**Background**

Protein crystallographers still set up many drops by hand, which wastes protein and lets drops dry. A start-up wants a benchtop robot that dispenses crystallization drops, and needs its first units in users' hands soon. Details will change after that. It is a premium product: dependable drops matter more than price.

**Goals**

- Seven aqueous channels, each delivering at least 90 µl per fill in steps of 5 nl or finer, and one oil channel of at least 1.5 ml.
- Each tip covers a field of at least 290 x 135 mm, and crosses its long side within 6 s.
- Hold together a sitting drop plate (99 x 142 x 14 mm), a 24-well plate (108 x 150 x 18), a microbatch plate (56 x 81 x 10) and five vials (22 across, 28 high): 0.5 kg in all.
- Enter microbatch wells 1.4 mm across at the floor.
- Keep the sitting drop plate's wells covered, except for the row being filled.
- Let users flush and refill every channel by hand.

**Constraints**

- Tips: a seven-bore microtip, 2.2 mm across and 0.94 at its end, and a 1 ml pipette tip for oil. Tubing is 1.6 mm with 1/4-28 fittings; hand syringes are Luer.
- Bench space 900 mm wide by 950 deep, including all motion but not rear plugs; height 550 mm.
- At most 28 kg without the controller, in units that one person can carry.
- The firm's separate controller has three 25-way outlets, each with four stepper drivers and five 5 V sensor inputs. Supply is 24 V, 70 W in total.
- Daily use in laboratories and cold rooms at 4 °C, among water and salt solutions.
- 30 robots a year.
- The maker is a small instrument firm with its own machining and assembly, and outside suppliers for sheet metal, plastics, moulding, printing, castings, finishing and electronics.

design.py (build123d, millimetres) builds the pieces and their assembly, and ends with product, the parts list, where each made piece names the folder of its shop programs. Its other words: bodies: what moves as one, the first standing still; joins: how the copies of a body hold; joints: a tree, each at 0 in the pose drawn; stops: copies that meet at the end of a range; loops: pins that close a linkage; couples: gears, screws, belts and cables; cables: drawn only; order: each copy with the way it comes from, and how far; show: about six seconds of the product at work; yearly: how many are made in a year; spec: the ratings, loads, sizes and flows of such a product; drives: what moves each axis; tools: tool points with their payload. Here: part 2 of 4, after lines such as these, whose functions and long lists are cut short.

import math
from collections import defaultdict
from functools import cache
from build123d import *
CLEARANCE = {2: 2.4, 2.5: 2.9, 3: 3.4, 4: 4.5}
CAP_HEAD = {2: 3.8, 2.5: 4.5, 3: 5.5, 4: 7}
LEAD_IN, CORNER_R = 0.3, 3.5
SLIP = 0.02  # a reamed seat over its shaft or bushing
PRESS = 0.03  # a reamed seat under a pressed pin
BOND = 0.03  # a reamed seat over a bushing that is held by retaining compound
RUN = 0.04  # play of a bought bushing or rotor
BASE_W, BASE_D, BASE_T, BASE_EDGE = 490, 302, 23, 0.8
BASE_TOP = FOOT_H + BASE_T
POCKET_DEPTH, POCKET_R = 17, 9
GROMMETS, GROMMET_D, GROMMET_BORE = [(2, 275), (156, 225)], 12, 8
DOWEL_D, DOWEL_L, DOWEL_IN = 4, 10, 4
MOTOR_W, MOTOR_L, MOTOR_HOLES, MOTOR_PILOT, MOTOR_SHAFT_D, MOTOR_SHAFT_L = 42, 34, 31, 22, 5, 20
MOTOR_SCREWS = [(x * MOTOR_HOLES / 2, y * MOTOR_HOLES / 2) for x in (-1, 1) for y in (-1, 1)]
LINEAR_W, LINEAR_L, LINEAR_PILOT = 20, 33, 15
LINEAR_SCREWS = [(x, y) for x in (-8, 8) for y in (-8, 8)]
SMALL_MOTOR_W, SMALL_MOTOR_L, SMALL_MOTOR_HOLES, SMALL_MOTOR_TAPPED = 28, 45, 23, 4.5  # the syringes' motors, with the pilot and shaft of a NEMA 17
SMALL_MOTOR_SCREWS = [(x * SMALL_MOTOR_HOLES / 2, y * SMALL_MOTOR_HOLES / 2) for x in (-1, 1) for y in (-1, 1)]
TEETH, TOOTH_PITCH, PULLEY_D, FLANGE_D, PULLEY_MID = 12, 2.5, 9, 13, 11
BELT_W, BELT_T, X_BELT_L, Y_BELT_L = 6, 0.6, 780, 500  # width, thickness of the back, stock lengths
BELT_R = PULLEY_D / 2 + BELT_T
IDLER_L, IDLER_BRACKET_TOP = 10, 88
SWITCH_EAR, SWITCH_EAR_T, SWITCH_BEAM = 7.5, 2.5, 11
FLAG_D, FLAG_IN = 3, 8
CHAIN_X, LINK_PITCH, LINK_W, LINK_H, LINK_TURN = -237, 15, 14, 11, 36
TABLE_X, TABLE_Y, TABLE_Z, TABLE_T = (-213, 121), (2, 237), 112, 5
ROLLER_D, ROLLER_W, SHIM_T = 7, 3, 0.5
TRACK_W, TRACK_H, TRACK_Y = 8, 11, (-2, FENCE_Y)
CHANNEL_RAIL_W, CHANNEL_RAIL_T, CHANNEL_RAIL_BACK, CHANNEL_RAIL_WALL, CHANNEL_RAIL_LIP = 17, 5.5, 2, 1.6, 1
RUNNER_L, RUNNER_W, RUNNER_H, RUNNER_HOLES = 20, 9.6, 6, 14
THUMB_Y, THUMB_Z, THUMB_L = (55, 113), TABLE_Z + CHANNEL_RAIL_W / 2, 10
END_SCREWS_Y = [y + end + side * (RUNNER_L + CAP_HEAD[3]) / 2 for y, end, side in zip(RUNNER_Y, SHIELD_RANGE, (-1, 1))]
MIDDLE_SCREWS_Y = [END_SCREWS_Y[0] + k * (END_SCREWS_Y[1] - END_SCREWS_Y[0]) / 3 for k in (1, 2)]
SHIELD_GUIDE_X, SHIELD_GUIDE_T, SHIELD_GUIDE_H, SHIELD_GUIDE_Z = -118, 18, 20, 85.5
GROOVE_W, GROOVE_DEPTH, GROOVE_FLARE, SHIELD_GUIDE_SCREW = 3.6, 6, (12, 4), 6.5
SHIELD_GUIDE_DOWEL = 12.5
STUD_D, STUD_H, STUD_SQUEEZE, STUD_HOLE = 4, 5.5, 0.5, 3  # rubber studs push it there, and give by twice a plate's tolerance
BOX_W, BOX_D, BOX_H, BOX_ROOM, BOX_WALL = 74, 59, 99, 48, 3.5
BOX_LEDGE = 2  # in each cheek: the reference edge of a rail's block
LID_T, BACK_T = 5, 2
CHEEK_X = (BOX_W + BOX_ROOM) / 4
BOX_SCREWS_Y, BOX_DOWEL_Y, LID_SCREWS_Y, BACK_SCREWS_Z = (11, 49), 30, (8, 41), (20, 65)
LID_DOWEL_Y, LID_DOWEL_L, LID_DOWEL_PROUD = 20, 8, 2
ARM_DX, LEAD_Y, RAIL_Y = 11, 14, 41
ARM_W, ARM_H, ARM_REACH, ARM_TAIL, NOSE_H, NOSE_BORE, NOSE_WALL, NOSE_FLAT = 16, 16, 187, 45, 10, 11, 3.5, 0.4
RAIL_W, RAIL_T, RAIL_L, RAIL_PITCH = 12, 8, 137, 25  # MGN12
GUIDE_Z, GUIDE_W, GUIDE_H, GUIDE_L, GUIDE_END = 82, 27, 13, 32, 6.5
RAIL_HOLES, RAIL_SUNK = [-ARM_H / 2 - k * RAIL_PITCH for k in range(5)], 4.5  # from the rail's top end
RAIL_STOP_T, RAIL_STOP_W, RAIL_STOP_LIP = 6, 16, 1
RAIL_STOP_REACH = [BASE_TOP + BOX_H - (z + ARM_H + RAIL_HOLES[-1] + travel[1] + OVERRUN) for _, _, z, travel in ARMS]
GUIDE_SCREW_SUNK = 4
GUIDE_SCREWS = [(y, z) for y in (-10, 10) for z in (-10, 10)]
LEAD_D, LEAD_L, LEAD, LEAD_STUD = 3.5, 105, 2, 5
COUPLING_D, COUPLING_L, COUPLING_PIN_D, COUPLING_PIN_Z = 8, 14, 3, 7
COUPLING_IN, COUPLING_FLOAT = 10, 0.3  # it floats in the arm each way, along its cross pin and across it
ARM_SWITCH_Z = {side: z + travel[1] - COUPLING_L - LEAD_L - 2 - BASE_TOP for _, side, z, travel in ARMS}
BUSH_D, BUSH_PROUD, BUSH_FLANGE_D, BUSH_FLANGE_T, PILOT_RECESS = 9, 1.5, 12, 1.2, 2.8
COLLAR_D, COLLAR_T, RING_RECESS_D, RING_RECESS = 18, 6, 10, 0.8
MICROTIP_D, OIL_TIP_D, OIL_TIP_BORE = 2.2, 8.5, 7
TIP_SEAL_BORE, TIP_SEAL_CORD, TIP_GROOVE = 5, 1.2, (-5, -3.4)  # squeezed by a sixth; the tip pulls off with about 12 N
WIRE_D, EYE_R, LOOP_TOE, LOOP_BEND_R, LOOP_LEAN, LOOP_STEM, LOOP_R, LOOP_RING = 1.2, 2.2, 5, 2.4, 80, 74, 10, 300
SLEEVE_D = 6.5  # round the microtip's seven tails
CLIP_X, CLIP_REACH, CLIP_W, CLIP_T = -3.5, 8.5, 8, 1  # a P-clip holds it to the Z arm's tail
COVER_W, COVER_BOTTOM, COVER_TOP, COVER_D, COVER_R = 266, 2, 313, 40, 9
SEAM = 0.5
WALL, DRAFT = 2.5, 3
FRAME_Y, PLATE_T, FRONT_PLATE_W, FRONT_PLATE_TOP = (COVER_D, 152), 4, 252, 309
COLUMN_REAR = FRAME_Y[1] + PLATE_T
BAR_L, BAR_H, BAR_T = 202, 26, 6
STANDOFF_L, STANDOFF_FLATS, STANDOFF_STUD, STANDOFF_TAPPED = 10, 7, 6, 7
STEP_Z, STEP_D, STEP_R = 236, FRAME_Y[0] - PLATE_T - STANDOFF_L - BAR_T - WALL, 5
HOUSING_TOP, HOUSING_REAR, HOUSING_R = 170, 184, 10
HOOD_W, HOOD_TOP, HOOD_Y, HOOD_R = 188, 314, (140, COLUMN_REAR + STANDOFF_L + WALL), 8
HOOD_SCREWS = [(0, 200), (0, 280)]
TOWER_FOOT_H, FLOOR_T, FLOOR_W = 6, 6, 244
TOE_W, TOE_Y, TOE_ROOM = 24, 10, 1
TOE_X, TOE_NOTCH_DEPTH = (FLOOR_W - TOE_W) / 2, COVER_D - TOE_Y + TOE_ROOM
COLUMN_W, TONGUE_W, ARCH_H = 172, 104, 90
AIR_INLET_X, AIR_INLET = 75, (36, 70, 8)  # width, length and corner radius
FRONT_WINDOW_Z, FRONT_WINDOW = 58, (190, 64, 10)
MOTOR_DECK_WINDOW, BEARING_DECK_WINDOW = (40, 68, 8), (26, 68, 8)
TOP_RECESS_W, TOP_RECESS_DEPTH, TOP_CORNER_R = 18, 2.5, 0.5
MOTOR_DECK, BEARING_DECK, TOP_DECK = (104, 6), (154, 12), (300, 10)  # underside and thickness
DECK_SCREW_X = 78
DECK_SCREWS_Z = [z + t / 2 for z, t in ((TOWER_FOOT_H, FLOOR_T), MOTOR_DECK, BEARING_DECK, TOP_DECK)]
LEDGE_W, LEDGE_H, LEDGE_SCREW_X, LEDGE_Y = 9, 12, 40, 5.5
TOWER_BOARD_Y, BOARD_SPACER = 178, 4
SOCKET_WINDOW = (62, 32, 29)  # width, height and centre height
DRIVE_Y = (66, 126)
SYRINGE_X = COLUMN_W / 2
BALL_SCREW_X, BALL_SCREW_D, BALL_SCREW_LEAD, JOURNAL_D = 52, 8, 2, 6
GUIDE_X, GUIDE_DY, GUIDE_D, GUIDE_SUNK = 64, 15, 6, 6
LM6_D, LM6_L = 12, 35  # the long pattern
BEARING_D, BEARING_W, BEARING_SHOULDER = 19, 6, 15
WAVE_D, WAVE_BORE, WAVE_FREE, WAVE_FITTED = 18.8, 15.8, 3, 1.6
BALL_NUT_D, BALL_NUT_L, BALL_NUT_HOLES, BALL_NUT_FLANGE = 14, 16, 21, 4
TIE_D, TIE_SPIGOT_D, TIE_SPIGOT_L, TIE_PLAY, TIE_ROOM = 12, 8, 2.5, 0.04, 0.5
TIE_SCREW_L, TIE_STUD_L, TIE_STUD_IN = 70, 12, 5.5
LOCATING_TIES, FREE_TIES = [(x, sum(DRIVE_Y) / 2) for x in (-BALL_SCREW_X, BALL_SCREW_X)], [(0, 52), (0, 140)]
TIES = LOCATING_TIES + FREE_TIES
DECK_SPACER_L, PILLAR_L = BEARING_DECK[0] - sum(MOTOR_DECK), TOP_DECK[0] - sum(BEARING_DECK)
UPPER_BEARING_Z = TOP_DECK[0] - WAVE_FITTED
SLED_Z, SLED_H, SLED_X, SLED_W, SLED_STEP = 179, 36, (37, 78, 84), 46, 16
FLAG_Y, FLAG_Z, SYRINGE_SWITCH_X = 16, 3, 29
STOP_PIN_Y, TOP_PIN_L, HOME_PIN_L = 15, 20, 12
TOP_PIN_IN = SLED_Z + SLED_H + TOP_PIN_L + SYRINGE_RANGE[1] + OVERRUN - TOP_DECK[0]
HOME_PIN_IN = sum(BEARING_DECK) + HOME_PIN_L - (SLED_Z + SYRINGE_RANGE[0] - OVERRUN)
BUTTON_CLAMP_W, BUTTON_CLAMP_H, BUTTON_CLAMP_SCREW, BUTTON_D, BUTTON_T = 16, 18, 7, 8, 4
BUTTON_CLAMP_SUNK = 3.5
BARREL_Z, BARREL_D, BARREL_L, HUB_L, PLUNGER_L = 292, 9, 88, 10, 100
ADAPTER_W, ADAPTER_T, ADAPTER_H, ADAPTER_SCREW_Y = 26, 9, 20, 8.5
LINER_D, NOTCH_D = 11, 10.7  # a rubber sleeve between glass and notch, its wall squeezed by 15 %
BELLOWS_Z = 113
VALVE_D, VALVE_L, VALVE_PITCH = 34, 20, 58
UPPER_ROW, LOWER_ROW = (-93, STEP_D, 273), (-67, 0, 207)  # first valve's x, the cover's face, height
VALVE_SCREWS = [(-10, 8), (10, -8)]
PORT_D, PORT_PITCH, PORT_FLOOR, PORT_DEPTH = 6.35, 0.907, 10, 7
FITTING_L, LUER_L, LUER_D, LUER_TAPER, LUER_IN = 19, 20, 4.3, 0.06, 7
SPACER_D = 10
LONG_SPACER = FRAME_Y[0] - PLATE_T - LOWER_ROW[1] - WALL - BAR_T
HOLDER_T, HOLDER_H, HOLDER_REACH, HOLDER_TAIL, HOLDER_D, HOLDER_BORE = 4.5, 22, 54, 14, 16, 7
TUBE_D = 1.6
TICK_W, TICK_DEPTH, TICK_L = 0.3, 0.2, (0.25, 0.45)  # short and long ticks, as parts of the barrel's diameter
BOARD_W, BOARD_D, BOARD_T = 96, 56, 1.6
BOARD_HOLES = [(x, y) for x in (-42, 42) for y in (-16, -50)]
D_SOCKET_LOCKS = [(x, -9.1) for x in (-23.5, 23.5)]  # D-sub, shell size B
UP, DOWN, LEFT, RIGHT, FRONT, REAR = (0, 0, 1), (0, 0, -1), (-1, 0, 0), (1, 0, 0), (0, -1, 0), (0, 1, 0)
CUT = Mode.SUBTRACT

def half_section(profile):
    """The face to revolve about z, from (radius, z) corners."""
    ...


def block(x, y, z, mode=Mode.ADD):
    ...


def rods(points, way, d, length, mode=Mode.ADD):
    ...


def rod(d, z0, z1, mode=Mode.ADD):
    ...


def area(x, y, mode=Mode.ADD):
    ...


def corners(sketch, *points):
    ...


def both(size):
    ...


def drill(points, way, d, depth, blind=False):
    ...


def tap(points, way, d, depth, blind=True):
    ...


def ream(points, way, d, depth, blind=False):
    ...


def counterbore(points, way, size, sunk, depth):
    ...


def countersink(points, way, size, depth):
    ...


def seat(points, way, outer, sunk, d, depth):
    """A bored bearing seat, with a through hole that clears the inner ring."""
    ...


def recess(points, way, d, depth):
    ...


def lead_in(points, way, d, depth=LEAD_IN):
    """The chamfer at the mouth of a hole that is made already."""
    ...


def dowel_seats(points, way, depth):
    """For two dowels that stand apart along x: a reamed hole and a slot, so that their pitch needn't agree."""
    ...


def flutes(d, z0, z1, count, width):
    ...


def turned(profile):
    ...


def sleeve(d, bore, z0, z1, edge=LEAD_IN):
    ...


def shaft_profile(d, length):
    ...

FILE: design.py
# ---------------------------------------------------------------- plate loader: arm box and arms

@cache
def make_arm_box():
    """A channel, open to the rear; its origin lies under the middle of its front."""
    with BuildPart() as box:
        block(both(BOX_W), (0, BOX_D), (0, BOX_H))
        block(both(BOX_ROOM - 2 * BOX_LEDGE), (BOX_WALL, BOX_D), (0, BOX_H), CUT)
        block(both(BOX_ROOM), (RAIL_Y - GUIDE_W / 2, BOX_D), (0, BOX_H), CUT)
        for side in (-1, 1):
            counterbore([(side * BOX_W / 2, RAIL_Y + y, GUIDE_Z + z) for y, z in GUIDE_SCREWS], (-side, 0, 0), 3, GUIDE_SCREW_SUNK, (BOX_W - BOX_ROOM) / 2)
        cheeks = (-CHEEK_X, CHEEK_X)
        tap([(x, y, 0) for x in cheeks for y in BOX_SCREWS_Y], UP, 4, 11.5)
        dowel_seats([(x, BOX_DOWEL_Y, 0) for x in cheeks], UP, DOWEL_L - DOWEL_IN + 1)
        ream([(x, LID_DOWEL_Y, BOX_H) for x in cheeks], DOWN, DOWEL_D - PRESS, LID_DOWEL_L - LID_DOWEL_PROUD, blind=True)
        ream([(x, 0, SHIELD_GUIDE_Z + SHIELD_GUIDE_DOWEL - BASE_TOP) for x in cheeks], REAR, DOWEL_D - PRESS, DOWEL_L - DOWEL_IN, blind=True)
        tap([(x, y, BOX_H) for x in cheeks for y in LID_SCREWS_Y], DOWN, 3, 6)
        tap([(x, BOX_D, z) for x in cheeks for z in BACK_SCREWS_Z], FRONT, 3, 7)
        tap([(x, 0, SHIELD_GUIDE_Z + SHIELD_GUIDE_SCREW - BASE_TOP) for x in cheeks], REAR, 3, 7)
        tap([(side * ARM_DX, 0, z - SWITCH_EAR) for side, z in ARM_SWITCH_Z.items()], REAR, 3, BOX_WALL, blind=False)
    return box.part


@cache
def make_arm_box_lid():
    with BuildPart() as lid:
        with BuildSketch():
            area(both(BOX_W), (0, BOX_D + BACK_T))
            with Locations(*[(side * (BOX_ROOM / 2 - GUIDE_H / 2), RAIL_Y) for side in (-1, 1)]):
                RectangleRounded(GUIDE_H + 1, GUIDE_W + 0.6, 2.2, mode=CUT)
        extrude(amount=LID_T)
        axes = [(x, LEAD_Y) for x in (-ARM_DX, ARM_DX)]
        rods([(x, y, 0) for x, y in axes], UP, LINEAR_PILOT + 0.1, PILOT_RECESS, CUT)  # the motor's pilot shuts the bush's flange in
        ream([(x, y, LID_T) for x, y in axes], DOWN, BUSH_D, LID_T - PILOT_RECESS)
        countersink([(x + dx, y + dy, LID_T) for x, y in axes for dx, dy in LINEAR_SCREWS], DOWN, 2, LID_T)
        countersink([(x, y, LID_T) for x in (-CHEEK_X, CHEEK_X) for y in LID_SCREWS_Y], DOWN, 3, LID_T)
        dowel_seats([(x, LID_DOWEL_Y, 0) for x in (-CHEEK_X, CHEEK_X)], UP, LID_DOWEL_PROUD + 0.3)
    return lid.part


@cache
def make_arm_box_back():
    with BuildPart() as back:
        with BuildSketch() as outline:
            area(both(BOX_W), (0, BOX_H))
            fillet(outline.vertices(), 1)
        extrude(amount=BACK_T)
        drill([(x, z, BACK_T) for x in (-CHEEK_X, CHEEK_X) for z in BACK_SCREWS_Z], DOWN, CLEARANCE[3], BACK_T)
    return back.part


def arm_body(side):
    """An arm about its lead screw's axis, with the notch for its rail on that side."""
    front = -ARM_REACH - NOSE_BORE / 2 - NOSE_WALL
    with BuildSketch() as outline:
        area(both(ARM_W), (front + ARM_W / 2, ARM_TAIL))
        with Locations((0, front + ARM_W / 2)):
            Circle(ARM_W / 2)
        area(both(ARM_W), (front, front + NOSE_FLAT), CUT)
    extrude(outline.sketch, amount=ARM_H)
    rods([(0, -ARM_REACH, NOSE_H)], UP, COLLAR_D + 1, ARM_H, CUT)
    rail = RAIL_Y - LEAD_Y
    block((0, side * ARM_W / 2), (rail - RAIL_W / 2 - 0.03, rail + RAIL_W / 2 + 0.03), (0, ARM_H), CUT)
    tap([(0, rail, ARM_H / 2)], (-side, 0, 0), 3, ARM_W / 2, blind=False)
    ream([(0, -ARM_REACH, NOSE_H)], DOWN, NOSE_BORE, NOSE_H)
    tap([(0, front + NOSE_FLAT, NOSE_H / 2)], REAR, 3, NOSE_WALL - NOSE_FLAT + 0.5, blind=False)
    rod(COUPLING_D + 2 * COUPLING_FLOAT, 0, COUPLING_IN + 0.5, CUT)
    ream([(side * ARM_W / 2, 0, COUPLING_PIN_Z)], (-side, 0, 0), COUPLING_PIN_D - PRESS, ARM_W)


@cache
def make_z_arm():
    with BuildPart() as arm:
        arm_body(-1)
        tap([(0, 0, ARM_H)], DOWN, 3, ARM_H - COUPLING_IN, blind=False)  # for the tube loop's screw
        tap([(CLIP_X, ARM_TAIL, ARM_H / 2)], FRONT, 3, 7.5)  # for the tube clip's screw
    return arm.part


@cache
def make_v_arm():
    with BuildPart() as arm:
        arm_body(1)
    return arm.part


@cache
def make_rail_stop():
    """About its screw; two lips grip the rail's base. The long end stands up on Z, the short one on V."""
    length = (-RAIL_STOP_REACH[1], RAIL_STOP_REACH[0])
    with BuildPart() as stop:
        block((-RAIL_STOP_T, RAIL_STOP_LIP), both(RAIL_STOP_W), length)
        block((0, RAIL_STOP_LIP), both(RAIL_W + 0.1), length, CUT)
        tap([(0, 0, 0)], LEFT, 3, RAIL_STOP_T, blind=False)
    return stop.part


COUPLING = [(r, z - COUPLING_L) for r, z in shaft_profile(COUPLING_D, COUPLING_L + COUPLING_IN)]
BUSH_R, BUSH_L = BUSH_D / 2 - 0.03, BUSH_PROUD + LID_T - PILOT_RECESS
BUSH = [(0, 0), (BUSH_R - 0.3, 0), (BUSH_R, 0.3), (BUSH_R, BUSH_L), (BUSH_FLANGE_D / 2, BUSH_L), (BUSH_FLANGE_D / 2, BUSH_L + BUSH_FLANGE_T), (0, BUSH_L + BUSH_FLANGE_T)]
STEM_R = (NOSE_BORE - 0.03) / 2
COLLET = [(0, -NOSE_H - 4), (2.8, -NOSE_H - 4), (3.5, -NOSE_H), (STEM_R - 0.4, -NOSE_H), (STEM_R, 0.4 - NOSE_H), (STEM_R, 0), (COLLAR_D / 2, 0), (COLLAR_D / 2, COLLAR_T - 0.4), (COLLAR_D / 2 - 0.4, COLLAR_T), (0, COLLAR_T)]
COLLAR = [(0, -NOSE_H), (STEM_R - 0.4, -NOSE_H), (STEM_R, 0.4 - NOSE_H), (STEM_R, 0), (COLLAR_D / 2, 0), (COLLAR_D / 2, COLLAR_T - 0.4), (COLLAR_D / 2 - 0.4, COLLAR_T), (5.5, COLLAR_T), (5.5, 15.6), (5.1, 16), (0, 16)]
TIP_ADAPTER = [(0, -8), (OIL_TIP_BORE / 2 - 0.5, -8), (OIL_TIP_BORE / 2 - 0.05, -6.5), (OIL_TIP_BORE / 2 - 0.05, 0), (5, 0), (5, 11), (6.5, 11), (7, 11.5), (7, 16), (6, 17), (0, 17)]


def bored(profile, d):
    with BuildPart() as piece:
        revolve(half_section(profile), Axis.Z)
        drill([(0, 0, profile[0][1])], UP, d, profile[-1][1] - profile[0][1])
    return piece.part


def coupling_slot():
    with BuildSketch(Plane.YZ) as slot:
        with Locations((0, COUPLING_PIN_Z)):
            SlotCenterToCenter(2 * COUPLING_FLOAT, COUPLING_PIN_D + SLIP)
    return slot.sketch


@cache
def make_screw_coupling():
    """The arm's cross pin lies in its slot: it lifts the arm and keeps the screw from turning, but passes no side load."""
    with BuildPart() as coupling:
        revolve(half_section(COUPLING), Axis.Z)
        extrude(coupling_slot(), amount=COUPLING_D, both=True, mode=CUT)
        tap([(0, 0, -COUPLING_L)], UP, 3, LEAD_STUD + 1.5)
    return coupling.part


@cache
def make_screw_bush():
    return bored(BUSH, LEAD_D + 0.2)


@cache
def make_collet():
    floor = COLLAR_T - RING_RECESS
    with BuildPart() as collet:
        revolve(half_section(COLLET), Axis.Z)
        recess([(0, 0, COLLAR_T)], DOWN, RING_RECESS_D, RING_RECESS)
        ream([(0, 0, floor)], DOWN, MICROTIP_D + SLIP, floor - COLLET[0][1])
    return collet.part


@cache
def make_tip_collar():
    return bored(COLLAR, OIL_TIP_D + 0.1)


@cache
def make_tip_adapter():
    """Its spigot slips into the oil tip, and an O-ring seals and holds it."""
    with BuildPart() as adapter:
        add(bored(TIP_ADAPTER, TUBE_D - 0.1))  # grips the tube airtight
        with BuildSketch(Plane.XZ):
            area((TIP_SEAL_BORE / 2, OIL_TIP_BORE), TIP_GROOVE)
        revolve(axis=Axis.Z, mode=CUT)
    return adapter.part


# The wire from the tip of its eye: (straight before the bend, turn about the wire, angle, radius)
LOOP_BENDS = [(2.4, 0, 180, EYE_R), (LOOP_TOE, 90, LOOP_LEAN, LOOP_BEND_R), (LOOP_STEM, -90, LOOP_RING, LOOP_R)]
LOOP_START, LOOP_TAIL = ((EYE_R, -LOOP_BENDS[0][0], WIRE_D / 2), REAR, LEFT), 2.5


@cache
def make_tube_loop():
    point, heading, toward = (Vector(v) for v in LOOP_START)
    with BuildPart() as loop:
        with BuildLine() as path:
            for straight, turn, angle, radius in LOOP_BENDS:
                point, toward = Line(point, point + heading * straight) @ 1, toward.rotate(Axis((0, 0, 0), heading), turn)
                centre, spin = point + toward * radius, Axis((0, 0, 0), heading.cross(toward))
                point = ThreePointArc(point, *[centre - toward.rotate(spin, a) * radius for a in (angle / 2, angle)]) @ 1
                heading, toward = heading.rotate(spin, angle), toward.rotate(spin, angle)
            Line(point, point + heading * LOOP_TAIL)
        with BuildSketch(Plane(origin=LOOP_START[0], z_dir=LOOP_START[1])):
            Circle(WIRE_D / 2)
        sweep(path=path.wire())
    return loop.part


# ---------------------------------------------------------------- towers: covers

def drafted(plane, width, height, depth):
    """A block that narrows by the draft from its rim on the plane."""
    less = 2 * depth * math.tan(math.radians(DRAFT))
    with BuildPart() as body:
        with BuildSketch(plane):
            Rectangle(width, height)
        with BuildSketch(plane.offset(depth)):
            Rectangle(width - less, height - less)
        loft(ruled=True)
    return body.part


def rounded_form(rim, width, height, depth, radius, wall, skirt):
    """The outside of a formed cover, or with wall its inside; skirt runs it on past the rim."""
    grow = 2 * skirt * math.tan(math.radians(DRAFT)) - 2 * wall / math.cos(math.radians(DRAFT))
    with BuildPart() as form:
        add(drafted(rim.offset(-skirt), width + grow, height + grow, depth - wall + skirt))
        fillet([e for e in form.edges() if rim.to_local_coords(e.center()).Z > 1], radius - wall)
    return form.part


@cache
def front_cover_form(wall=0, skirt=0):
    slope, lean = math.tan(math.radians(DRAFT)), wall / math.cos(math.radians(DRAFT))
    rim, grow = Plane((0, COVER_D + skirt, (COVER_TOP + COVER_BOTTOM) / 2), RIGHT, FRONT), 2 * (skirt * slope - lean)
    root = (STEP_D + wall, STEP_Z + wall * slope - lean)
    with BuildPart() as form:
        add(drafted(rim, COVER_W + grow, COVER_TOP - COVER_BOTTOM + grow, COVER_D - wall + skirt))
        with BuildSketch(Plane.YZ):
            Polygon((-1, root[1] - (root[0] + 1) * slope), root, (root[0], COVER_TOP + 9), (-1, COVER_TOP + 9), align=None)
        extrude(amount=COVER_W, both=True, mode=CUT)
        fillet(form.edges().sort_by_distance((0, *root))[0], STEP_R + wall)
        hollow = form.faces().filter_by(GeomType.CYLINDER)[0].edges().filter_by(GeomType.LINE)
        fillet([e for e in form.edges() if e.center().Y < COVER_D - 1 and e not in hollow], COVER_R - wall)
    return form.part


@cache
def motor_cover_form(wall=0, skirt=0):
    """Two covers are formed nose to nose and sawn apart."""
    rim = Plane((0, COVER_D, COVER_BOTTOM))
    return rounded_form(rim, COVER_W, 2 * (HOUSING_REAR - COVER_D), HOUSING_TOP - COVER_BOTTOM, HOUSING_R, wall, skirt)


@cache
def column_cover_form(wall=0, skirt=0):
    rim = Plane((0, HOOD_Y[0], HOUSING_TOP), RIGHT, REAR)
    return rounded_form(rim, HOOD_W, 2 * (HOOD_TOP - HOUSING_TOP), HOOD_Y[1] - HOOD_Y[0], HOOD_R, wall, skirt)


def valve_row(row, count):
    return [(row[0] + k * VALVE_PITCH, row[1], row[2]) for k in range(count)]


def toe_notches():
    with BuildSketch(Plane.XZ.offset(-COVER_D)) as notches:
        with Locations(*[(x, 0) for x in (-TOE_X, TOE_X)]):
            RectangleRounded(TOE_W + 2 * TOE_ROOM, 3 * (TOWER_FOOT_H + FLOOR_T), 4.5)
    return notches.sketch


def front_cover(lower_valves):
    with BuildPart() as cover:
        add(front_cover_form())
        add(front_cover_form(WALL, 1), mode=CUT)
        extrude(toe_notches(), amount=TOE_NOTCH_DEPTH, mode=CUT)
        valves = valve_row(UPPER_ROW, 4) + valve_row(LOWER_ROW, lower_valves)
        drill([(x + dx, y, z + dz) for x, y, z in valves for dx, dz in VALVE_SCREWS], REAR, 3.2, WALL)
    return cover.part


@cache
def make_left_front_cover():
    return front_cover(4)


@cache
def make_right_front_cover():
    return front_cover(3)


LEDGE_SCREWS = [(x, COLUMN_REAR + LEDGE_Y) for x in (-LEDGE_SCREW_X, LEDGE_SCREW_X)]


def column_notch():
    with BuildSketch(Plane.XY.offset(HOUSING_TOP)) as notch:
        with Locations((0, COVER_D)):
            RectangleRounded(COLUMN_W + 4, 2 * (COLUMN_REAR + 1 - COVER_D), CORNER_R)
    return notch.sketch


def socket_window():
    with BuildSketch(Plane.XZ.offset(-HOUSING_REAR)) as window:
        with Locations((0, SOCKET_WINDOW[2])):
            RectangleRounded(*SOCKET_WINDOW[:2], 4)
    return window.sketch


@cache
def make_motor_cover():
    with BuildPart() as cover:
        add(motor_cover_form())
        add(motor_cover_form(WALL, 1), mode=CUT)
        block(both(2 * COVER_W), (-HOUSING_REAR, COVER_D + SEAM), (0, COVER_TOP), CUT)
        extrude(column_notch(), amount=2 * WALL, dir=DOWN, mode=CUT)
        extrude(socket_window(), amount=2 * WALL, dir=FRONT, mode=CUT)
        drill([(x, y, HOUSING_TOP) for x, y in LEDGE_SCREWS], DOWN, CLEARANCE[3], WALL)
    return cover.part


@cache
def make_column_cover():
    with BuildPart() as cover:
        add(column_cover_form())
        add(column_cover_form(WALL, 1), mode=CUT)
        block(both(COVER_W), (0, HOUSING_REAR), (0, HOUSING_TOP + SEAM), CUT)
        drill([(x, HOOD_Y[1], z) for x, z in HOOD_SCREWS], FRONT, CLEARANCE[4], WALL)
    return cover.part


@cache
def make_tip_holder():
    """A strap that lies under a valve, with an upright eye that parks a tip."""
    with BuildPart() as holder:
        with BuildSketch(Plane.XY.offset(-HOLDER_H / 2)) as outline:
            area((-HOLDER_REACH, HOLDER_TAIL), (-HOLDER_T, 0))
            with Locations((-HOLDER_REACH, -HOLDER_D / 2)):
                Circle(HOLDER_D / 2)
            fillet(corners(outline, (6 - HOLDER_REACH, -HOLDER_T)), CORNER_R)
        extrude(amount=HOLDER_H)
        drill([(-HOLDER_REACH, -HOLDER_D / 2, HOLDER_H / 2)], DOWN, HOLDER_BORE, HOLDER_H)
        drill([(x, -HOLDER_T, z) for x, z in VALVE_SCREWS], REAR, CLEARANCE[2.5], HOLDER_T)
    return holder.part


# ---------------------------------------------------------------- towers: frame and drives

DRIVES = [(side, y) for side in (-1, 1) for y in DRIVE_Y]
HOME_PINS = [(side * BALL_SCREW_X, y + dy) for side, y in DRIVES for dy in (-STOP_PIN_Y, STOP_PIN_Y)]
BAR_X = [row[0] + 1.5 * VALVE_PITCH for row in (UPPER_ROW, LOWER_ROW)]
UPPER_BAR_SCREWS, LOWER_BAR_SCREWS = ([(x + dx, row[2]) for dx in (-VALVE_PITCH, VALVE_PITCH)] for x, row in zip(BAR_X, (UPPER_ROW, LOWER_ROW)))
DECK_SCREWS = [(x, z) for z in DECK_SCREWS_Z for x in (-DECK_SCREW_X, DECK_SCREW_X)]
TOWER_BOARD_HOLES = [(x, TOWER_BOARD_Y + y) for x, y in BOARD_HOLES]
CABLE_WAY = (0, sum(DRIVE_Y) / 2)

def edge_threads(thickness):
    """Tapped holes for the screws of the front and rear plates."""
    for y, way in zip(FRAME_Y, (REAR, FRONT)):
        tap([(x, y, thickness / 2) for x in (-DECK_SCREW_X, DECK_SCREW_X)], way, 3, 8)


def guide_holes(z, way):
    ream([(side * GUIDE_X, y + dy, z) for side, y in DRIVES for dy in (-GUIDE_DY, GUIDE_DY)], way, GUIDE_D + SLIP, GUIDE_SUNK, blind=True)


@cache
def make_floor_plate():
    with BuildPart() as plate:
        with BuildSketch() as outline:
            area(both(FLOOR_W), FRAME_Y)
            area(both(TONGUE_W), (FRAME_Y[1], TOWER_BOARD_Y - 2))
            for x in (-TOE_X, TOE_X):
                area((x - TOE_W / 2, x + TOE_W / 2), (TOE_Y, FRAME_Y[0]))
            fillet(outline.vertices(), 2)
            with Locations(*[(x, CABLE_WAY[1]) for x in (-AIR_INLET_X, AIR_INLET_X)]):
                RectangleRounded(*AIR_INLET, mode=CUT)
        extrude(amount=FLOOR_T)
        tap([(x, y, FLOOR_T) for x, y in TOWER_BOARD_HOLES], DOWN, 3, FLOOR_T, blind=False)
        edge_threads(FLOOR_T)
    return plate.part


@cache
def make_front_plate():
    with BuildPart() as plate:
        with BuildSketch() as outline:
            area(both(FRONT_PLATE_W), (TOWER_FOOT_H - 1, FRONT_PLATE_TOP))
            fillet(outline.vertices().group_by(Axis.Y)[-1], 8)
            for side in (-1, 1):
                area((side * (TOE_X - TOE_W / 2 - 3), side * FRONT_PLATE_W), (0, TOWER_FOOT_H + FLOOR_T + 3), CUT)
            fillet([v for v in outline.vertices() if v.Y < FRONT_WINDOW_Z], 2)
            with Locations((0, FRONT_WINDOW_Z)):
                RectangleRounded(*FRONT_WINDOW, mode=CUT)
        extrude(amount=PLATE_T)
        drill([(x, z, PLATE_T) for x, z in DECK_SCREWS], DOWN, CLEARANCE[3], PLATE_T)
        tap([(x, z, PLATE_T) for x, z in UPPER_BAR_SCREWS], DOWN, 4, PLATE_T, blind=False)
        countersink([(x, z, 0) for x, z in LOWER_BAR_SCREWS], UP, 4, PLATE_T)
    return plate.part


@cache
def make_rear_plate():
    with BuildPart() as plate:
        with BuildSketch() as outline:
            area(both(COLUMN_W), (TOWER_FOOT_H - 1, sum(TOP_DECK)))
            area(both(TONGUE_W + 8), (0, ARCH_H), CUT)
            fillet(outline.vertices(), 2)
        extrude(amount=PLATE_T)
        drill([(x, z, PLATE_T) for x, z in DECK_SCREWS], DOWN, CLEARANCE[3], PLATE_T)
        tap([(x, z, PLATE_T) for x, z in HOOD_SCREWS], DOWN, 4, PLATE_T, blind=False)
    return plate.part


@cache
def make_motor_deck():
    thickness, axes = MOTOR_DECK[1], [(side * BALL_SCREW_X, y) for side, y in DRIVES]
    with BuildPart() as deck:
        block(both(COLUMN_W), FRAME_Y, (0, thickness))
        with BuildSketch():
            with Locations(CABLE_WAY):
                RectangleRounded(*MOTOR_DECK_WINDOW)
        extrude(amount=thickness, mode=CUT)
        ream([(x, y, thickness) for x, y in axes], DOWN, MOTOR_PILOT + SLIP, thickness)
        lead_in([(x, y, 0) for x, y in axes], UP, MOTOR_PILOT + SLIP)
        drill([(x + dx, y + dy, thickness) for x, y in axes for dx, dy in SMALL_MOTOR_SCREWS], DOWN, CLEARANCE[2.5], thickness)
        for ties, room in ((LOCATING_TIES, 0), (FREE_TIES, TIE_ROOM)):
            seat([(x, y, thickness) for x, y in ties], DOWN, TIE_SPIGOT_D + room, TIE_SPIGOT_L + 0.3, CLEARANCE[4], thickness)
        edge_threads(thickness)
    return deck.part


@cache
def make_bearing_deck():
    thickness = BEARING_DECK[1]
    with BuildPart() as deck:
        block(both(COLUMN_W), FRAME_Y, (0, thickness))
        with BuildSketch():
            with Locations(CABLE_WAY):
                RectangleRounded(*BEARING_DECK_WINDOW)
        extrude(amount=thickness, mode=CUT)
        seat([(side * BALL_SCREW_X, y, thickness) for side, y in DRIVES], DOWN, BEARING_D, BEARING_W, BEARING_SHOULDER, thickness)
        ream([(x, y, thickness) for x, y in LOCATING_TIES], DOWN, TIE_SPIGOT_D, thickness)
        lead_in([(x, y, 0) for x, y in LOCATING_TIES], UP, TIE_SPIGOT_D)
        drill([(x, y, thickness) for x, y in FREE_TIES], DOWN, TIE_SPIGOT_D + TIE_ROOM, thickness)
        guide_holes(thickness, DOWN)
        ream([(x, y, thickness) for x, y in HOME_PINS], DOWN, DOWEL_D - PRESS, HOME_PIN_IN, blind=True)
        tap([(side * (SYRINGE_SWITCH_X - SWITCH_EAR), y + side * FLAG_Y, thickness) for side, y in DRIVES], DOWN, 3, 6.5)
        edge_threads(thickness)
    return deck.part


@cache
def make_top_plate():
    thickness = TOP_DECK[1]
    with BuildPart() as plate:
        block(both(COLUMN_W), FRAME_Y, (0, thickness))
        fillet(plate.edges().filter_by(Axis.Z), TOP_CORNER_R)
        rods([(side * SYRINGE_X, y, 0) for side, y in DRIVES], UP, NOTCH_D, thickness, CUT)
        with BuildSketch(Plane.XY.offset(thickness)):
            with Locations(*[(side * (BALL_SCREW_X + TOP_RECESS_W / 2), y) for side, y in DRIVES]):
                SlotCenterToCenter(TOP_RECESS_W, TOP_RECESS_W)
        extrude(amount=-TOP_RECESS_DEPTH, mode=CUT)
        seat([(side * BALL_SCREW_X, y, 0) for side, y in DRIVES], UP, BEARING_D, BEARING_W, BEARING_SHOULDER, thickness)
        lead_in([(side * BALL_SCREW_X, y, thickness - TOP_RECESS_DEPTH) for side, y in DRIVES], DOWN, BEARING_SHOULDER)
        guide_holes(0, UP)
        tap([(x, y, 0) for x, y in TIES], UP, 4, TIE_STUD_IN + 1.1)
        for side in (-1, 1):
            tap([(side * SYRINGE_X, y + dy, thickness / 2) for y in DRIVE_Y for dy in (-ADAPTER_SCREW_Y, ADAPTER_SCREW_Y)], (-side, 0, 0), 3, 8.5)
        edge_threads(thickness)
    return plate.part


@cache
def make_cover_ledge():
    top = HOUSING_TOP - WALL - DECK_SCREWS_Z[2]
    with BuildPart() as ledge:
        block(both(COLUMN_W), (0, LEDGE_W), (top - LEDGE_H, top))
        tap([(x, y - COLUMN_REAR, top) for x, y in LEDGE_SCREWS], DOWN, 3, 6.5)
        drill([(x, LEDGE_W, 0) for x in (-DECK_SCREW_X, DECK_SCREW_X)], FRONT, CLEARANCE[3], LEDGE_W)
    return ledge.part


@cache
def make_valve_bar():
    with BuildPart() as bar:
        with BuildSketch() as outline:
            Rectangle(BAR_L, BAR_H)
            fillet(outline.vertices(), 2)
        extrude(amount=BAR_T)
        tap([((k - 1.5) * VALVE_PITCH + x, z, BAR_T) for k in range(4) for x, z in VALVE_SCREWS], DOWN, 2.5, BAR_T, blind=False)
        countersink([(x, 0, BAR_T) for x in (-VALVE_PITCH, VALVE_PITCH)], DOWN, 4, BAR_T)
    return bar.part


def spacer_profile(length):
    return [(0, 0), (SPACER_D / 2 - 0.3, 0), (SPACER_D / 2, 0.3), (SPACER_D / 2, length - 0.3), (SPACER_D / 2 - 0.3, length), (0, length)]


@cache
def make_long_spacer():
    with BuildPart() as spacer:
        revolve(half_section(spacer_profile(LONG_SPACER)), Axis.Z)
        tap([(0, 0, 0)], UP, 4, 7.5)
        tap([(0, 0, LONG_SPACER)], DOWN, 4, 7.5)
    return spacer.part


SPIGOT = [(0, -TIE_SPIGOT_L), ((TIE_SPIGOT_D - TIE_PLAY) / 2 - 0.3, -TIE_SPIGOT_L), ((TIE_SPIGOT_D - TIE_PLAY) / 2, 0.3 - TIE_SPIGOT_L), ((TIE_SPIGOT_D - TIE_PLAY) / 2, 0), (TIE_D / 2, 0)]
DECK_SPACER = SPIGOT + [(r, DECK_SPACER_L - z) for r, z in reversed(SPIGOT)]


@cache
def make_deck_spacer():
    return bored(DECK_SPACER, CLEARANCE[4])


@cache
def make_tie_pillar():
    with BuildPart() as pillar:
        revolve(half_section(shaft_profile(TIE_D, PILLAR_L)), Axis.Z)
        tap([(0, 0, 0)], UP, 4, 10)
        tap([(0, 0, PILLAR_L)], DOWN, 4, 10)
    return pillar.part


GUIDE_SHAFT_Z = sum(BEARING_DECK) - GUIDE_SUNK
GUIDE_SHAFT_L = PILLAR_L + 2 * GUIDE_SUNK - 0.2  # shut in between the floors of its two holes; the eight shafts place the top plate


@cache
def make_guide_shaft():
    return turned(shaft_profile(GUIDE_D, GUIDE_SHAFT_L))


@cache
def make_syringe_carriage():
    """About the ball screw's axis; the step at its outer end carries the button clamp."""
    inner, face, outer = (x - BALL_SCREW_X for x in SLED_X)
    with BuildPart() as carriage:
        with BuildSketch() as outline:
            area((inner, outer), both(SLED_W))
            fillet(outline.vertices(), 2)
        extrude(amount=SLED_H)
        block((face, outer), both(SLED_W), (SLED_STEP, SLED_H), CUT)
        ream([(0, 0, SLED_H)], DOWN, BALL_NUT_D + SLIP, SLED_H)
        ream([(GUIDE_X - BALL_SCREW_X, y, SLED_H) for y in (-GUIDE_DY, GUIDE_DY)], DOWN, LM6_D + BOND, SLED_H)
        ream([(0, y, SLED_H) for y in (-STOP_PIN_Y, STOP_PIN_Y)], DOWN, DOWEL_D - PRESS, TOP_PIN_IN, blind=True)
        tap([(x, 0, 0) for x in both(BALL_NUT_HOLES)], UP, 3, 7)
        tap([(face, 0, SLED_STEP + BUTTON_CLAMP_SCREW)], LEFT, 3, 8.5)
        ream([(inner, FLAG_Y, FLAG_Z)], RIGHT, FLAG_D - PRESS, FLAG_IN, blind=True)  # for the flag of its home switch
    return carriage.part


@cache
def make_button_clamp():
    """About the plunger's axis; a grub screw holds the button in the recess."""
    with BuildPart() as clamp:
        with BuildSketch() as outline:
            Rectangle(BUTTON_CLAMP_W, BUTTON_CLAMP_W)
            fillet(outline.vertices(), 1)
        extrude(amount=BUTTON_CLAMP_H)
        rod(BUTTON_D + 0.1, BUTTON_CLAMP_H - BUTTON_T - 1, BUTTON_CLAMP_H, CUT)
        counterbore([(BUTTON_CLAMP_W / 2, 0, BUTTON_CLAMP_SCREW)], LEFT, 3, BUTTON_CLAMP_SUNK, BUTTON_CLAMP_W)
        tap([(BUTTON_CLAMP_W / 2, 0, BUTTON_CLAMP_H - 1 - BUTTON_T / 2)], LEFT, 3, (BUTTON_CLAMP_W - BUTTON_D) / 2 + 0.5, blind=False)
    return clamp.part


@cache
def make_barrel_adapter():
    """About the barrel's axis. It seats on the top plate, so its screws squeeze only the barrel's liner; the barrel's flange bears on its foot."""
    with BuildPart() as adapter:
        with BuildSketch() as outline:
            area((0, ADAPTER_T), both(ADAPTER_W))
            fillet(outline.vertices().group_by(Axis.X)[-1], 1.5)
            Circle(NOTCH_D / 2, mode=CUT)
        extrude(amount=ADAPTER_H)
        countersink([(ADAPTER_T, y, DECK_SCREWS_Z[3] - BARREL_Z) for y in (-ADAPTER_SCREW_Y, ADAPTER_SCREW_Y)], LEFT, 3, ADAPTER_T)
    return adapter.part


@cache
def make_interface_board():
    with BuildPart() as board:
        block(both(BOARD_W), (-BOARD_D, 0), (0, BOARD_T))
        rods([(x, y, 0) for x, y in BOARD_HOLES + D_SOCKET_LOCKS], UP, 3.2, BOARD_T, CUT)
    return board.part


# ---------------------------------------------------------------- bought: screws, pins and bearings

def hex_socket(z, flats, depth):
    with BuildSketch(Plane.XY.offset(z)) as socket:
        RegularPolygon(flats / 2, 6, major_radius=False)
    extrude(socket.sketch, amount=-depth, mode=CUT)


@cache
def make_screw(standard, d, length):
    """ISO 4762 cap, ISO 10642 countersunk, ISO 7380 button or ISO 4026 set screw."""
    r, cap = d / 2, CAP_HEAD[d] / 2
    head, key = {
        "ISO4762": ([(r, 0), (cap, 0), (cap, 0.9 * d), (cap - 0.08 * d, d), (0, d)], 0.8 * d),
        "ISO10642": ([(r, -0.62 * d), (1.12 * d, 0), (0, 0)], 0.64 * d),
        "ISO7380": ([(r, 0), (0.95 * d, 0), (0.95 * d, 0.08 * d), (0.86 * d, 0.22 * d), (0.64 * d, 0.43 * d), (0.4 * d, 0.55 * d), (0, 0.55 * d)], 0.64 * d),
        "ISO4026": ([(r, 0), (0, 0)], 0.5 * d),
    }[standard]
    with BuildPart() as screw:
        revolve(half_section([(0, -length), (r - 0.12 * d, -length), (r, 0.12 * d - length), *head]), Axis.Z)
        hex_socket(head[-1][1], key, 0.44 * d)
    return screw.part


@cache
def make_thumb_screw():
    with BuildPart() as screw:
        revolve(half_section([(0, -THUMB_L), (1.1, -THUMB_L), (1.5, 0.4 - THUMB_L), (1.5, 0), (3, 0), (3, 2.5), (5.6, 2.5), (6, 2.9), (6, 7.1), (5.6, 7.5), (2, 7.5), (2, 6), (0, 5)]), Axis.Z)
        flutes(12.2, 2.5, 7.5, 24, 0.8)
    return screw.part


@cache
def make_standoff():
    """Its stud points to -z."""
    with BuildPart() as standoff:
        with BuildSketch():
            RegularPolygon(STANDOFF_FLATS / 2, 6, major_radius=False)
        extrude(amount=STANDOFF_L)
        rod(4, -STANDOFF_STUD, 0)
        rod(4, STANDOFF_L - STANDOFF_TAPPED, STANDOFF_L, CUT)
    return standoff.part


@cache
def make_dowel(d, length):
    return turned([(0, 0), (0.4 * d, 0), (d / 2, 0.1 * d), (d / 2, length - 0.1 * d), (0.4 * d, length), (0, length)])


@cache
def make_foot(d, height):
    return turned([(0, -height), (0.42 * d, -height), (d / 2, 0), (0, 0)])


def ball_track(bore, outside, width, play, mode):
    with Locations((0, 0, width / 2)):
        Torus(bore / 2 + 0.19 * (outside - bore), 0.06 * (outside - bore) + play, mode=mode)


@cache
def make_inner_ring(bore, outside, width):
    with BuildPart() as ring:
        add(sleeve(bore + 0.32 * (outside - bore), bore, 0, width, 0.1))
        ball_track(bore, outside, width, RUN, CUT)
    return ring.part


@cache
def make_outer_ring(bore, outside, width):
    inside, lip = (bore + 0.32 * (outside - bore) + 0.1) / 2, (outside - 0.25 * (outside - bore)) / 2
    with BuildPart() as ring:
        revolve(half_section([(inside, 0.3), (lip, 0.3), (lip, 0), (outside / 2, 0), (outside / 2, width), (lip, width), (lip, width - 0.3), (inside, width - 0.3)]), Axis.Z)
        ball_track(bore, outside, width, 0, Mode.ADD)
    return ring.part


@cache
def make_ball_bushing(bore, d, length):
    r, seal = (bore + RUN) / 2, d / 2 - 1.5
    return turned([(r, 0.5), (seal, 0.5), (seal, 0), (d / 2 - 0.3, 0), (d / 2, 0.3), (d / 2, length - 0.3), (d / 2 - 0.3, length), (seal, length), (seal, length - 0.5), (r, length - 0.5)])


@cache
def make_o_ring(bore, cord):
    with BuildPart() as ring:
        Torus((bore + cord) / 2, cord / 2)
    return ring.part


@cache
def make_wave_spring():
    return sleeve(WAVE_D, WAVE_BORE, 0, WAVE_FITTED, 0.1)


@cache
def make_barrel_liner():
    return sleeve(LINER_D, BARREL_D, 0, TOP_DECK[1], 0.1)


@cache
def make_plate_stud():
    """Its cone leads a plate down; its stem is pushed 0.2 tight into the table."""
    r, stem = STUD_D / 2, (STUD_HOLE + 0.2) / 2
    return turned([(0, 0.5 - TABLE_T), (stem - 0.4, 0.5 - TABLE_T), (stem, 1.5 - TABLE_T), (stem, 0), (r, 0), (r, STUD_H - 3), (r / 3, STUD_H), (0, STUD_H)])


@cache
def make_tube_clip():
    """About its screw, with its foot on y = 0."""
    with BuildPart() as clip:
        with BuildSketch():
            area((-CLIP_W / 2, CLIP_REACH), (0, 2 * CLIP_T))
            with Locations((CLIP_REACH, CLIP_T + SLEEVE_D / 2)):
                Circle(SLEEVE_D / 2 + CLIP_T)
                Circle(SLEEVE_D / 2, mode=CUT)
        extrude(amount=CLIP_W / 2, both=True)
        rods([(0, 0, 0)], REAR, 3.2, 2 * CLIP_T, CUT)
    return clip.part


@cache
def make_slug(d, length):  # a magnet or a sensor
    return turned([(0, 0), (d / 2 - 0.15, 0), (d / 2, 0.15), (d / 2, length - 0.15), (d / 2 - 0.15, length), (0, length)])


@cache
def make_grommet():
    r, bore, deck = GROMMET_D / 2, GROMMET_BORE / 2, BASE_T - POCKET_DEPTH
    return turned([(bore, -deck - 1.5), (r + 0.5, -deck - 1.5), (r + 1.5, -deck), (r, -deck), (r, 0), (r + 1.5, 0), (r + 0.5, 1.5), (bore, 1.5)])


@cache
def make_shim_ring():
    return sleeve(4.5, 3.1, 0, SHIM_T, 0.1)


@cache
def make_board_spacer():
    return sleeve(6, 3.2, 0, BOARD_SPACER)


# ---------------------------------------------------------------- bought: drives

@cache
def make_stepper():
    """NEMA 17, with its face at z = 0 and tapped holes in both end caps."""
    with BuildPart() as motor:
        for z, height, corner in ((-9, 9, 3), (9 - MOTOR_L, MOTOR_L - 18, 5.5), (-MOTOR_L, 9, 3)):
            with BuildSketch(Plane.XY.offset(z)) as outline:
                Rectangle(MOTOR_W, MOTOR_W)
                chamfer(outline.vertices(), corner)
            extrude(amount=height)
        rod(MOTOR_PILOT, 0, 2)
        rod(MOTOR_PILOT + 0.2, 7 - MOTOR_L - 0.1, -6.9, CUT)
        rod(MOTOR_SHAFT_D + RUN, 1 - MOTOR_L, 2, CUT)
        rods([(x, y, z) for x, y in MOTOR_SCREWS for z in (0, 5 - MOTOR_L)], DOWN, 3, 5, CUT)
    return motor.part


@cache
def make_stepper_rotor():
    with BuildPart() as rotor:
        rod(MOTOR_SHAFT_D, 2 - MOTOR_L, MOTOR_SHAFT_L)
        rod(MOTOR_PILOT, 7 - MOTOR_L, -7)
        block((MOTOR_SHAFT_D / 2 - 0.5, MOTOR_SHAFT_D), both(MOTOR_SHAFT_D), (4, MOTOR_SHAFT_L), CUT)
    return rotor.part


@cache
def make_small_stepper():
    """NEMA 11, with its face at z = 0."""
    with BuildPart() as motor:
        with BuildSketch() as outline:
            Rectangle(SMALL_MOTOR_W, SMALL_MOTOR_W)
            chamfer(outline.vertices(), 1.5)
        extrude(amount=-SMALL_MOTOR_L)
        rod(MOTOR_PILOT, 0, 2)
        rod(15.1, 6.9 - SMALL_MOTOR_L, -6.9, CUT)
        rod(MOTOR_SHAFT_D + RUN, 1 - SMALL_MOTOR_L, 2, CUT)
        rods([(x, y, 0) for x, y in SMALL_MOTOR_SCREWS], DOWN, 2.5, SMALL_MOTOR_TAPPED, CUT)
    return motor.part


@cache
def make_small_rotor():
    with BuildPart() as rotor:
        rod(MOTOR_SHAFT_D, 2 - SMALL_MOTOR_L, MOTOR_SHAFT_L)
        rod(15, 7 - SMALL_MOTOR_L, -7)
        block((MOTOR_SHAFT_D / 2 - 0.5, MOTOR_SHAFT_D), both(MOTOR_SHAFT_D), (4, MOTOR_SHAFT_L), CUT)
    return rotor.part


@cache
def make_linear_stepper():
    """NEMA 8, non-captive, with its face at z = 0."""
    with BuildPart() as motor:
        with BuildSketch() as outline:
            Rectangle(LINEAR_W, LINEAR_W)
            chamfer(outline.vertices(), 1)
        extrude(amount=-LINEAR_L)
        rod(LINEAR_PILOT, 0, 1.5)
        rod(11.1, 4.9 - LINEAR_L, -4.9, CUT)
        rod(LEAD_D + 1, -LINEAR_L, 1.5, CUT)
        rods([(x, y, 0) for x, y in LINEAR_SCREWS], DOWN, 2, 4, CUT)
    return motor.part


@cache
def make_rotor_nut():
    return sleeve(11, LEAD_D + RUN, 5 - LINEAR_L, -5)


@cache
def make_lead_screw():
    return turned([(0, -LEAD_L), (LEAD_D / 2, -LEAD_L), (LEAD_D / 2, 0), (1.5, 0), (1.5, LEAD_STUD), (0, LEAD_STUD)])


@cache
def make_pulley():
    with BuildPart() as pulley:
        rod(PULLEY_D, PULLEY_MID - 3.5, PULLEY_MID + 3.5)
        flutes(PULLEY_D, PULLEY_MID - 3.5, PULLEY_MID + 3.5, TEETH, 1.2)
        rod(FLANGE_D, 0, PULLEY_MID - 3.5)
        rod(FLANGE_D, PULLEY_MID + 3.5, PULLEY_MID + 4.5)
        rod(MOTOR_SHAFT_D + SLIP, 0, PULLEY_MID + 4.5, CUT)
        rods([(0, 0, 3.5)], RIGHT, 3, FLANGE_D, CUT)
    return pulley.part


@cache
def make_idler():
    with BuildPart() as idler:
        rod(PULLEY_D, -3.5, 3.5)
        flutes(PULLEY_D, -3.5, 3.5, TEETH, 1.2)
        rods([(0, 0, -4.4), (0, 0, 3.5)], UP, FLANGE_D, 0.9)
        rod(5 + RUN, -4.4, 4.4, CUT)
    return idler.part


@cache
def make_idler_hub():
    return sleeve(5, 3.1, *both(IDLER_L), 0.1)


@cache
def make_belt(span):  # its back is drawn without the teeth
    with BuildPart() as belt:
        with BuildSketch():
            with Locations((span / 2, 0)):
                SlotCenterToCenter(span, 2 * BELT_R)
                SlotCenterToCenter(span, PULLEY_D, mode=CUT)
        extrude(amount=BELT_W / 2, both=True)
    return belt.part


@cache
def make_rail():
    """MGN12 rail: its base lies at x = 0 and its top end at z = 0."""
    with BuildPart() as rail:
        block((0, RAIL_T), both(RAIL_W), (-RAIL_L, 0))
        rods([(RAIL_T - 2.2, y, 0) for y in both(RAIL_W)], DOWN, 2, RAIL_L, CUT)
        holes = [(RAIL_T, 0, z) for z in RAIL_HOLES]
        rods(holes, LEFT, 3.5, RAIL_T, CUT)
        rods(holes, LEFT, 6, RAIL_SUNK, CUT)
    return rail.part


@cache
def make_rail_block():
    with BuildPart() as guide:
        block((3, GUIDE_H), both(GUIDE_W), both(GUIDE_L))
        block((0, RAIL_T + RUN), both(RAIL_W + 2 * RUN), both(GUIDE_L), CUT)
        rods([(RAIL_T - 2.2, y, -GUIDE_L / 2) for y in both(RAIL_W)], UP, 2 - 2 * RUN, GUIDE_L)
        rods([(GUIDE_H, y, z) for y, z in GUIDE_SCREWS], LEFT, 3, 4, CUT)
    return guide.part


@cache
def make_rail_seal():
    with BuildPart() as seal:
        with BuildSketch() as outline:
            area((3, GUIDE_H - 0.3), both(GUIDE_W - 0.4))
            fillet(outline.vertices(), 2)
            area((0, RAIL_T + 0.1), both(RAIL_W + 0.2), CUT)
        extrude(amount=GUIDE_END)
    return seal.part


@cache
def make_shield_rail():
    """A channel along y, open to -x, with its back at x = 0."""
    with BuildPart() as rail:
        block((-CHANNEL_RAIL_T, 0), TRACK_Y, both(CHANNEL_RAIL_W))
        block((CHANNEL_RAIL_LIP - CHANNEL_RAIL_T, -CHANNEL_RAIL_BACK), TRACK_Y, both(CHANNEL_RAIL_W - 2 * CHANNEL_RAIL_WALL), CUT)
        block((-CHANNEL_RAIL_T, -CHANNEL_RAIL_BACK), TRACK_Y, both(RUNNER_W + 0.4), CUT)
        drill([(-CHANNEL_RAIL_BACK, y, 0) for y in END_SCREWS_Y], RIGHT, CLEARANCE[3], CHANNEL_RAIL_BACK)
        countersink([(-CHANNEL_RAIL_BACK, y, 0) for y in MIDDLE_SCREWS_Y], RIGHT, 3, CHANNEL_RAIL_BACK)
    return rail.part


@cache
def make_shield_runner():  # the sprung tongues that press it into the rail are left out
    sole = -CHANNEL_RAIL_BACK - RUN / 2
    with BuildPart() as runner:
        block((CHANNEL_RAIL_LIP - CHANNEL_RAIL_T + RUN / 2, sole), both(RUNNER_L), both(CHANNEL_RAIL_W - 2 * CHANNEL_RAIL_WALL - RUN))
        block((-RUNNER_H, sole), both(RUNNER_L), both(RUNNER_W))
        rods([(-RUNNER_H, y, 0) for y in both(RUNNER_HOLES)], RIGHT, 3, RUNNER_H, CUT)
    return runner.part


@cache
def make_optical_switch():
    """Slotted, with a gap of 5 across x and one ear along y."""
    with BuildPart() as switch:
        block(both(13), both(6), (0, 14))
        block(both(5), both(6), (4, 14), CUT)
        block(both(8), (3, SWITCH_EAR + 3.5), (0, SWITCH_EAR_T))
        rods([(0, SWITCH_EAR, 0)], UP, 3.2, SWITCH_EAR_T, CUT)
    return switch.part


def link_sides():
    """Eyes outside at x = 0, pins inside at x = LINK_PITCH."""
    half, r = LINK_W / 2, LINK_H / 2
    for side in (-1, 1):
        with BuildSketch(Plane.XZ.offset(side * (half - 1.4))) as outer:
            Circle(r)
            area((0, LINK_PITCH - r - 0.2), (-r, r))
            Circle(1.6, mode=CUT)
        extrude(outer.sketch, amount=side * 1.4)
        with BuildSketch(Plane.XZ.offset(side * (half - 3))) as inner:
            with Locations((LINK_PITCH, 0)):
                Circle(r)
            area((r + 0.2, LINK_PITCH), (-r, r))
        extrude(inner.sketch, amount=side * 1.4)
        block((r + 0.2, LINK_PITCH - r - 0.2), (side * (half - 3), side * half), (-r, r))
        rods([(LINK_PITCH, side * (half - 3), 0)], (0, side, 0), 3, 3)


@cache
def make_chain_link():
    with BuildPart() as link:
        link_sides()
        for side in (-1, 1):
            block((4.5, LINK_PITCH - 4.5), both(LINK_W - 6), (side * (LINK_H / 2 - 1.2), side * LINK_H / 2))
    return link.part


@cache
def make_chain_end():
    with BuildPart() as link:
        link_sides()
        block((3.5, LINK_PITCH - 3.5), both(LINK_W - 6), (-LINK_H / 2, 1.2 - LINK_H / 2))
        rods([(LINK_PITCH / 2, 0, -LINK_H / 2)], UP, 3.2, 1.2, CUT)
    return link.part


@cache
def make_ball_screw():  # its ball track is left plain
    """From the lower bearing's shoulder."""
    free, r, j = UPPER_BEARING_Z - sum(BEARING_DECK), BALL_SCREW_D / 2, (JOURNAL_D + 0.006) / 2  # journals ground to k5
    tail = BELLOWS_Z + 14 - sum(BEARING_DECK)
    return turned([(0, tail), (j - 0.3, tail), (j, tail + 0.3), (j, 0), (r, 0), (r, free), (j, free), (j, free + 5.7), (j - 0.3, free + 6), (0, free + 6)])


@cache
def make_ball_nut():
    with BuildPart() as nut:
        with BuildSketch():
            Circle(BALL_NUT_HOLES / 2 + 3)
            Rectangle(40, 18, mode=Mode.INTERSECT)
            with Locations(*[(x, 0) for x in both(BALL_NUT_HOLES)]):
                Circle(CLEARANCE[3] / 2, mode=CUT)
        extrude(amount=-BALL_NUT_FLANGE)
        rod(BALL_NUT_D, 0, BALL_NUT_L - BALL_NUT_FLANGE)
        rod(BALL_SCREW_D + RUN, -BALL_NUT_FLANGE, BALL_NUT_L, CUT)
    return nut.part


@cache
def make_bellows_coupling():
    folds = [(r, 8 + 1.5 * k + dz) for k in range(6) for r, dz in ((7, 0), (9, 0.75))]
    return turned([(MOTOR_SHAFT_D / 2, 0), (9.5, 0), (9.5, 8), *folds, (7, 17), (9.5, 17), (9.5, 25), (JOURNAL_D / 2, 25), (JOURNAL_D / 2, 13), (MOTOR_SHAFT_D / 2, 13)])


@cache
def make_d_socket():
    """D-sub 25, right-angled: it stands on the board, with its flange at y = 0."""
    with BuildPart() as socket:
        block(both(53), (-12, 0), (0, 12.5))
        with BuildSketch(Plane.XZ) as shell:
            with Locations((0, 6.25)):
                Trapezoid(39.5, 8, 80, rotation=180)
            fillet(shell.vertices(), 2)
            with Locations((0, 7.7)):
                with GridLocations(2.77, 1, 13, 1):
                    Rectangle(1, 1, mode=CUT)
            with Locations((0, 4.8)):
                with GridLocations(2.77, 1, 12, 1):
                    Rectangle(1, 1, mode=CUT)
        extrude(amount=-6)
        rods([(x, 0, 6.25) for x in both(47)], REAR, 4.8, 5)
    return socket.part


# ---------------------------------------------------------------- bought: valves, syringes and labware

@cache
def make_valve_body():
    """Its back lies at z = 0; the ports point to -x, +y and -y."""
    with BuildPart() as valve:
        rod(VALVE_D, 0, VALVE_L)
        chamfer(valve.edges().group_by(Axis.Z)[-1], 1)
        rod(8 + RUN, 2, VALVE_L, CUT)
        rod(11, 2, 4.1, CUT)
        for way in (LEFT, REAR, FRONT):
            rods([(0, 0, VALVE_L / 2)], way, 1.5, PORT_FLOOR, CUT)
            rods([(way[0] * PORT_FLOOR, way[1] * PORT_FLOOR, VALVE_L / 2)], way, PORT_D, PORT_DEPTH, CUT)
        rods([(x, y, VALVE_L) for x, y in VALVE_SCREWS], DOWN, 2.9, VALVE_L, CUT)
        rods([(x, y, VALVE_L) for x, y in VALVE_SCREWS], DOWN, 4.7, 3, CUT)
    return valve.part


@cache
def make_valve_plug():
    """Plug and knob; the engraved T shows how its passage stands."""
    face = 2 * VALVE_L
    with BuildPart() as plug:
        revolve(half_section([(0, 2.1), (5.4, 2.1), (5.4, 4), (4, 4), (4, VALVE_L + 0.3), (10.4, VALVE_L + 0.3), (9.8, face - 0.5), (9.3, face), (0, face)]), Axis.Z)
        with BuildSketch(Plane.XY.offset(face)):
            area(both(16), both(1.8))
            area(both(1.8), (-8, 0))
        extrude(amount=-0.6, mode=CUT)
        with BuildSketch(Plane.XY.offset(VALVE_L / 2 - 0.7)):
            area(both(9), both(1.4))
            area(both(1.4), (-4.5, 0))
        extrude(amount=1.4, mode=CUT)
    return plug.part


@cache
def make_fitting():
    """Gripper fitting 1/4-28 with its ferrule, from the port's floor."""
    with BuildPart() as fitting:
        revolve(half_section([(TUBE_D / 2, 0), (PORT_D / 2, 0), (PORT_D / 2, 9.2), (3.8, 9.2), (3.8, 12), (5, 12), (5, FITTING_L), (TUBE_D / 2, FITTING_L)]), Axis.Z)
        flutes(10.4, 12, FITTING_L, 8, 1.4)
    return fitting.part


@cache
def make_luer_adapter():
    mouth, bottom = LUER_D / 2, (LUER_D - 8 * LUER_TAPER) / 2
    return turned([(0.75, 0), (PORT_D / 2, 0), (PORT_D / 2, 7.2), (4.2, 7.2), (4.2, 11), (3.2, 11), (3.2, LUER_L - 1.2), (4.4, LUER_L - 1.2), (4.4, LUER_L), (mouth, LUER_L), (bottom, LUER_L - 8), (0.75, LUER_L - 8)])


def luer_barrel(d, bore, length):
    """A barrel from the tip of its 6 % Luer cone, which is pushed 0.04 tight."""
    tip = (LUER_D + 0.04 - LUER_IN * LUER_TAPER) / 2
    root = tip + 9 * LUER_TAPER / 2
    revolve(half_section([(0.75, 0), (tip, 0), (root, 9), (d / 2 - 1.5, 10), (d / 2, 11.5), (d / 2, length), (bore / 2, length), (bore / 2, 12.5), (0.75, 11.5)]), Axis.Z)


def graduate(d, bore, zero, division, count, every, turn):
    """Engraves a barrel's scale from z = zero: a tick for each division of so many ul, and a long one at every so many."""
    pitch = division / (math.pi * bore**2 / 4)
    with BuildPart() as ticks:
        for k in range(count + 1):
            with Locations(Location((0, 0, zero + k * pitch), (0, 0, turn))):
                block((0, d), both(d * TICK_L[k % every == 0]), both(TICK_W))
        rod(d - 2 * TICK_DEPTH, 0, BARREL_L, CUT)
    return ticks.part
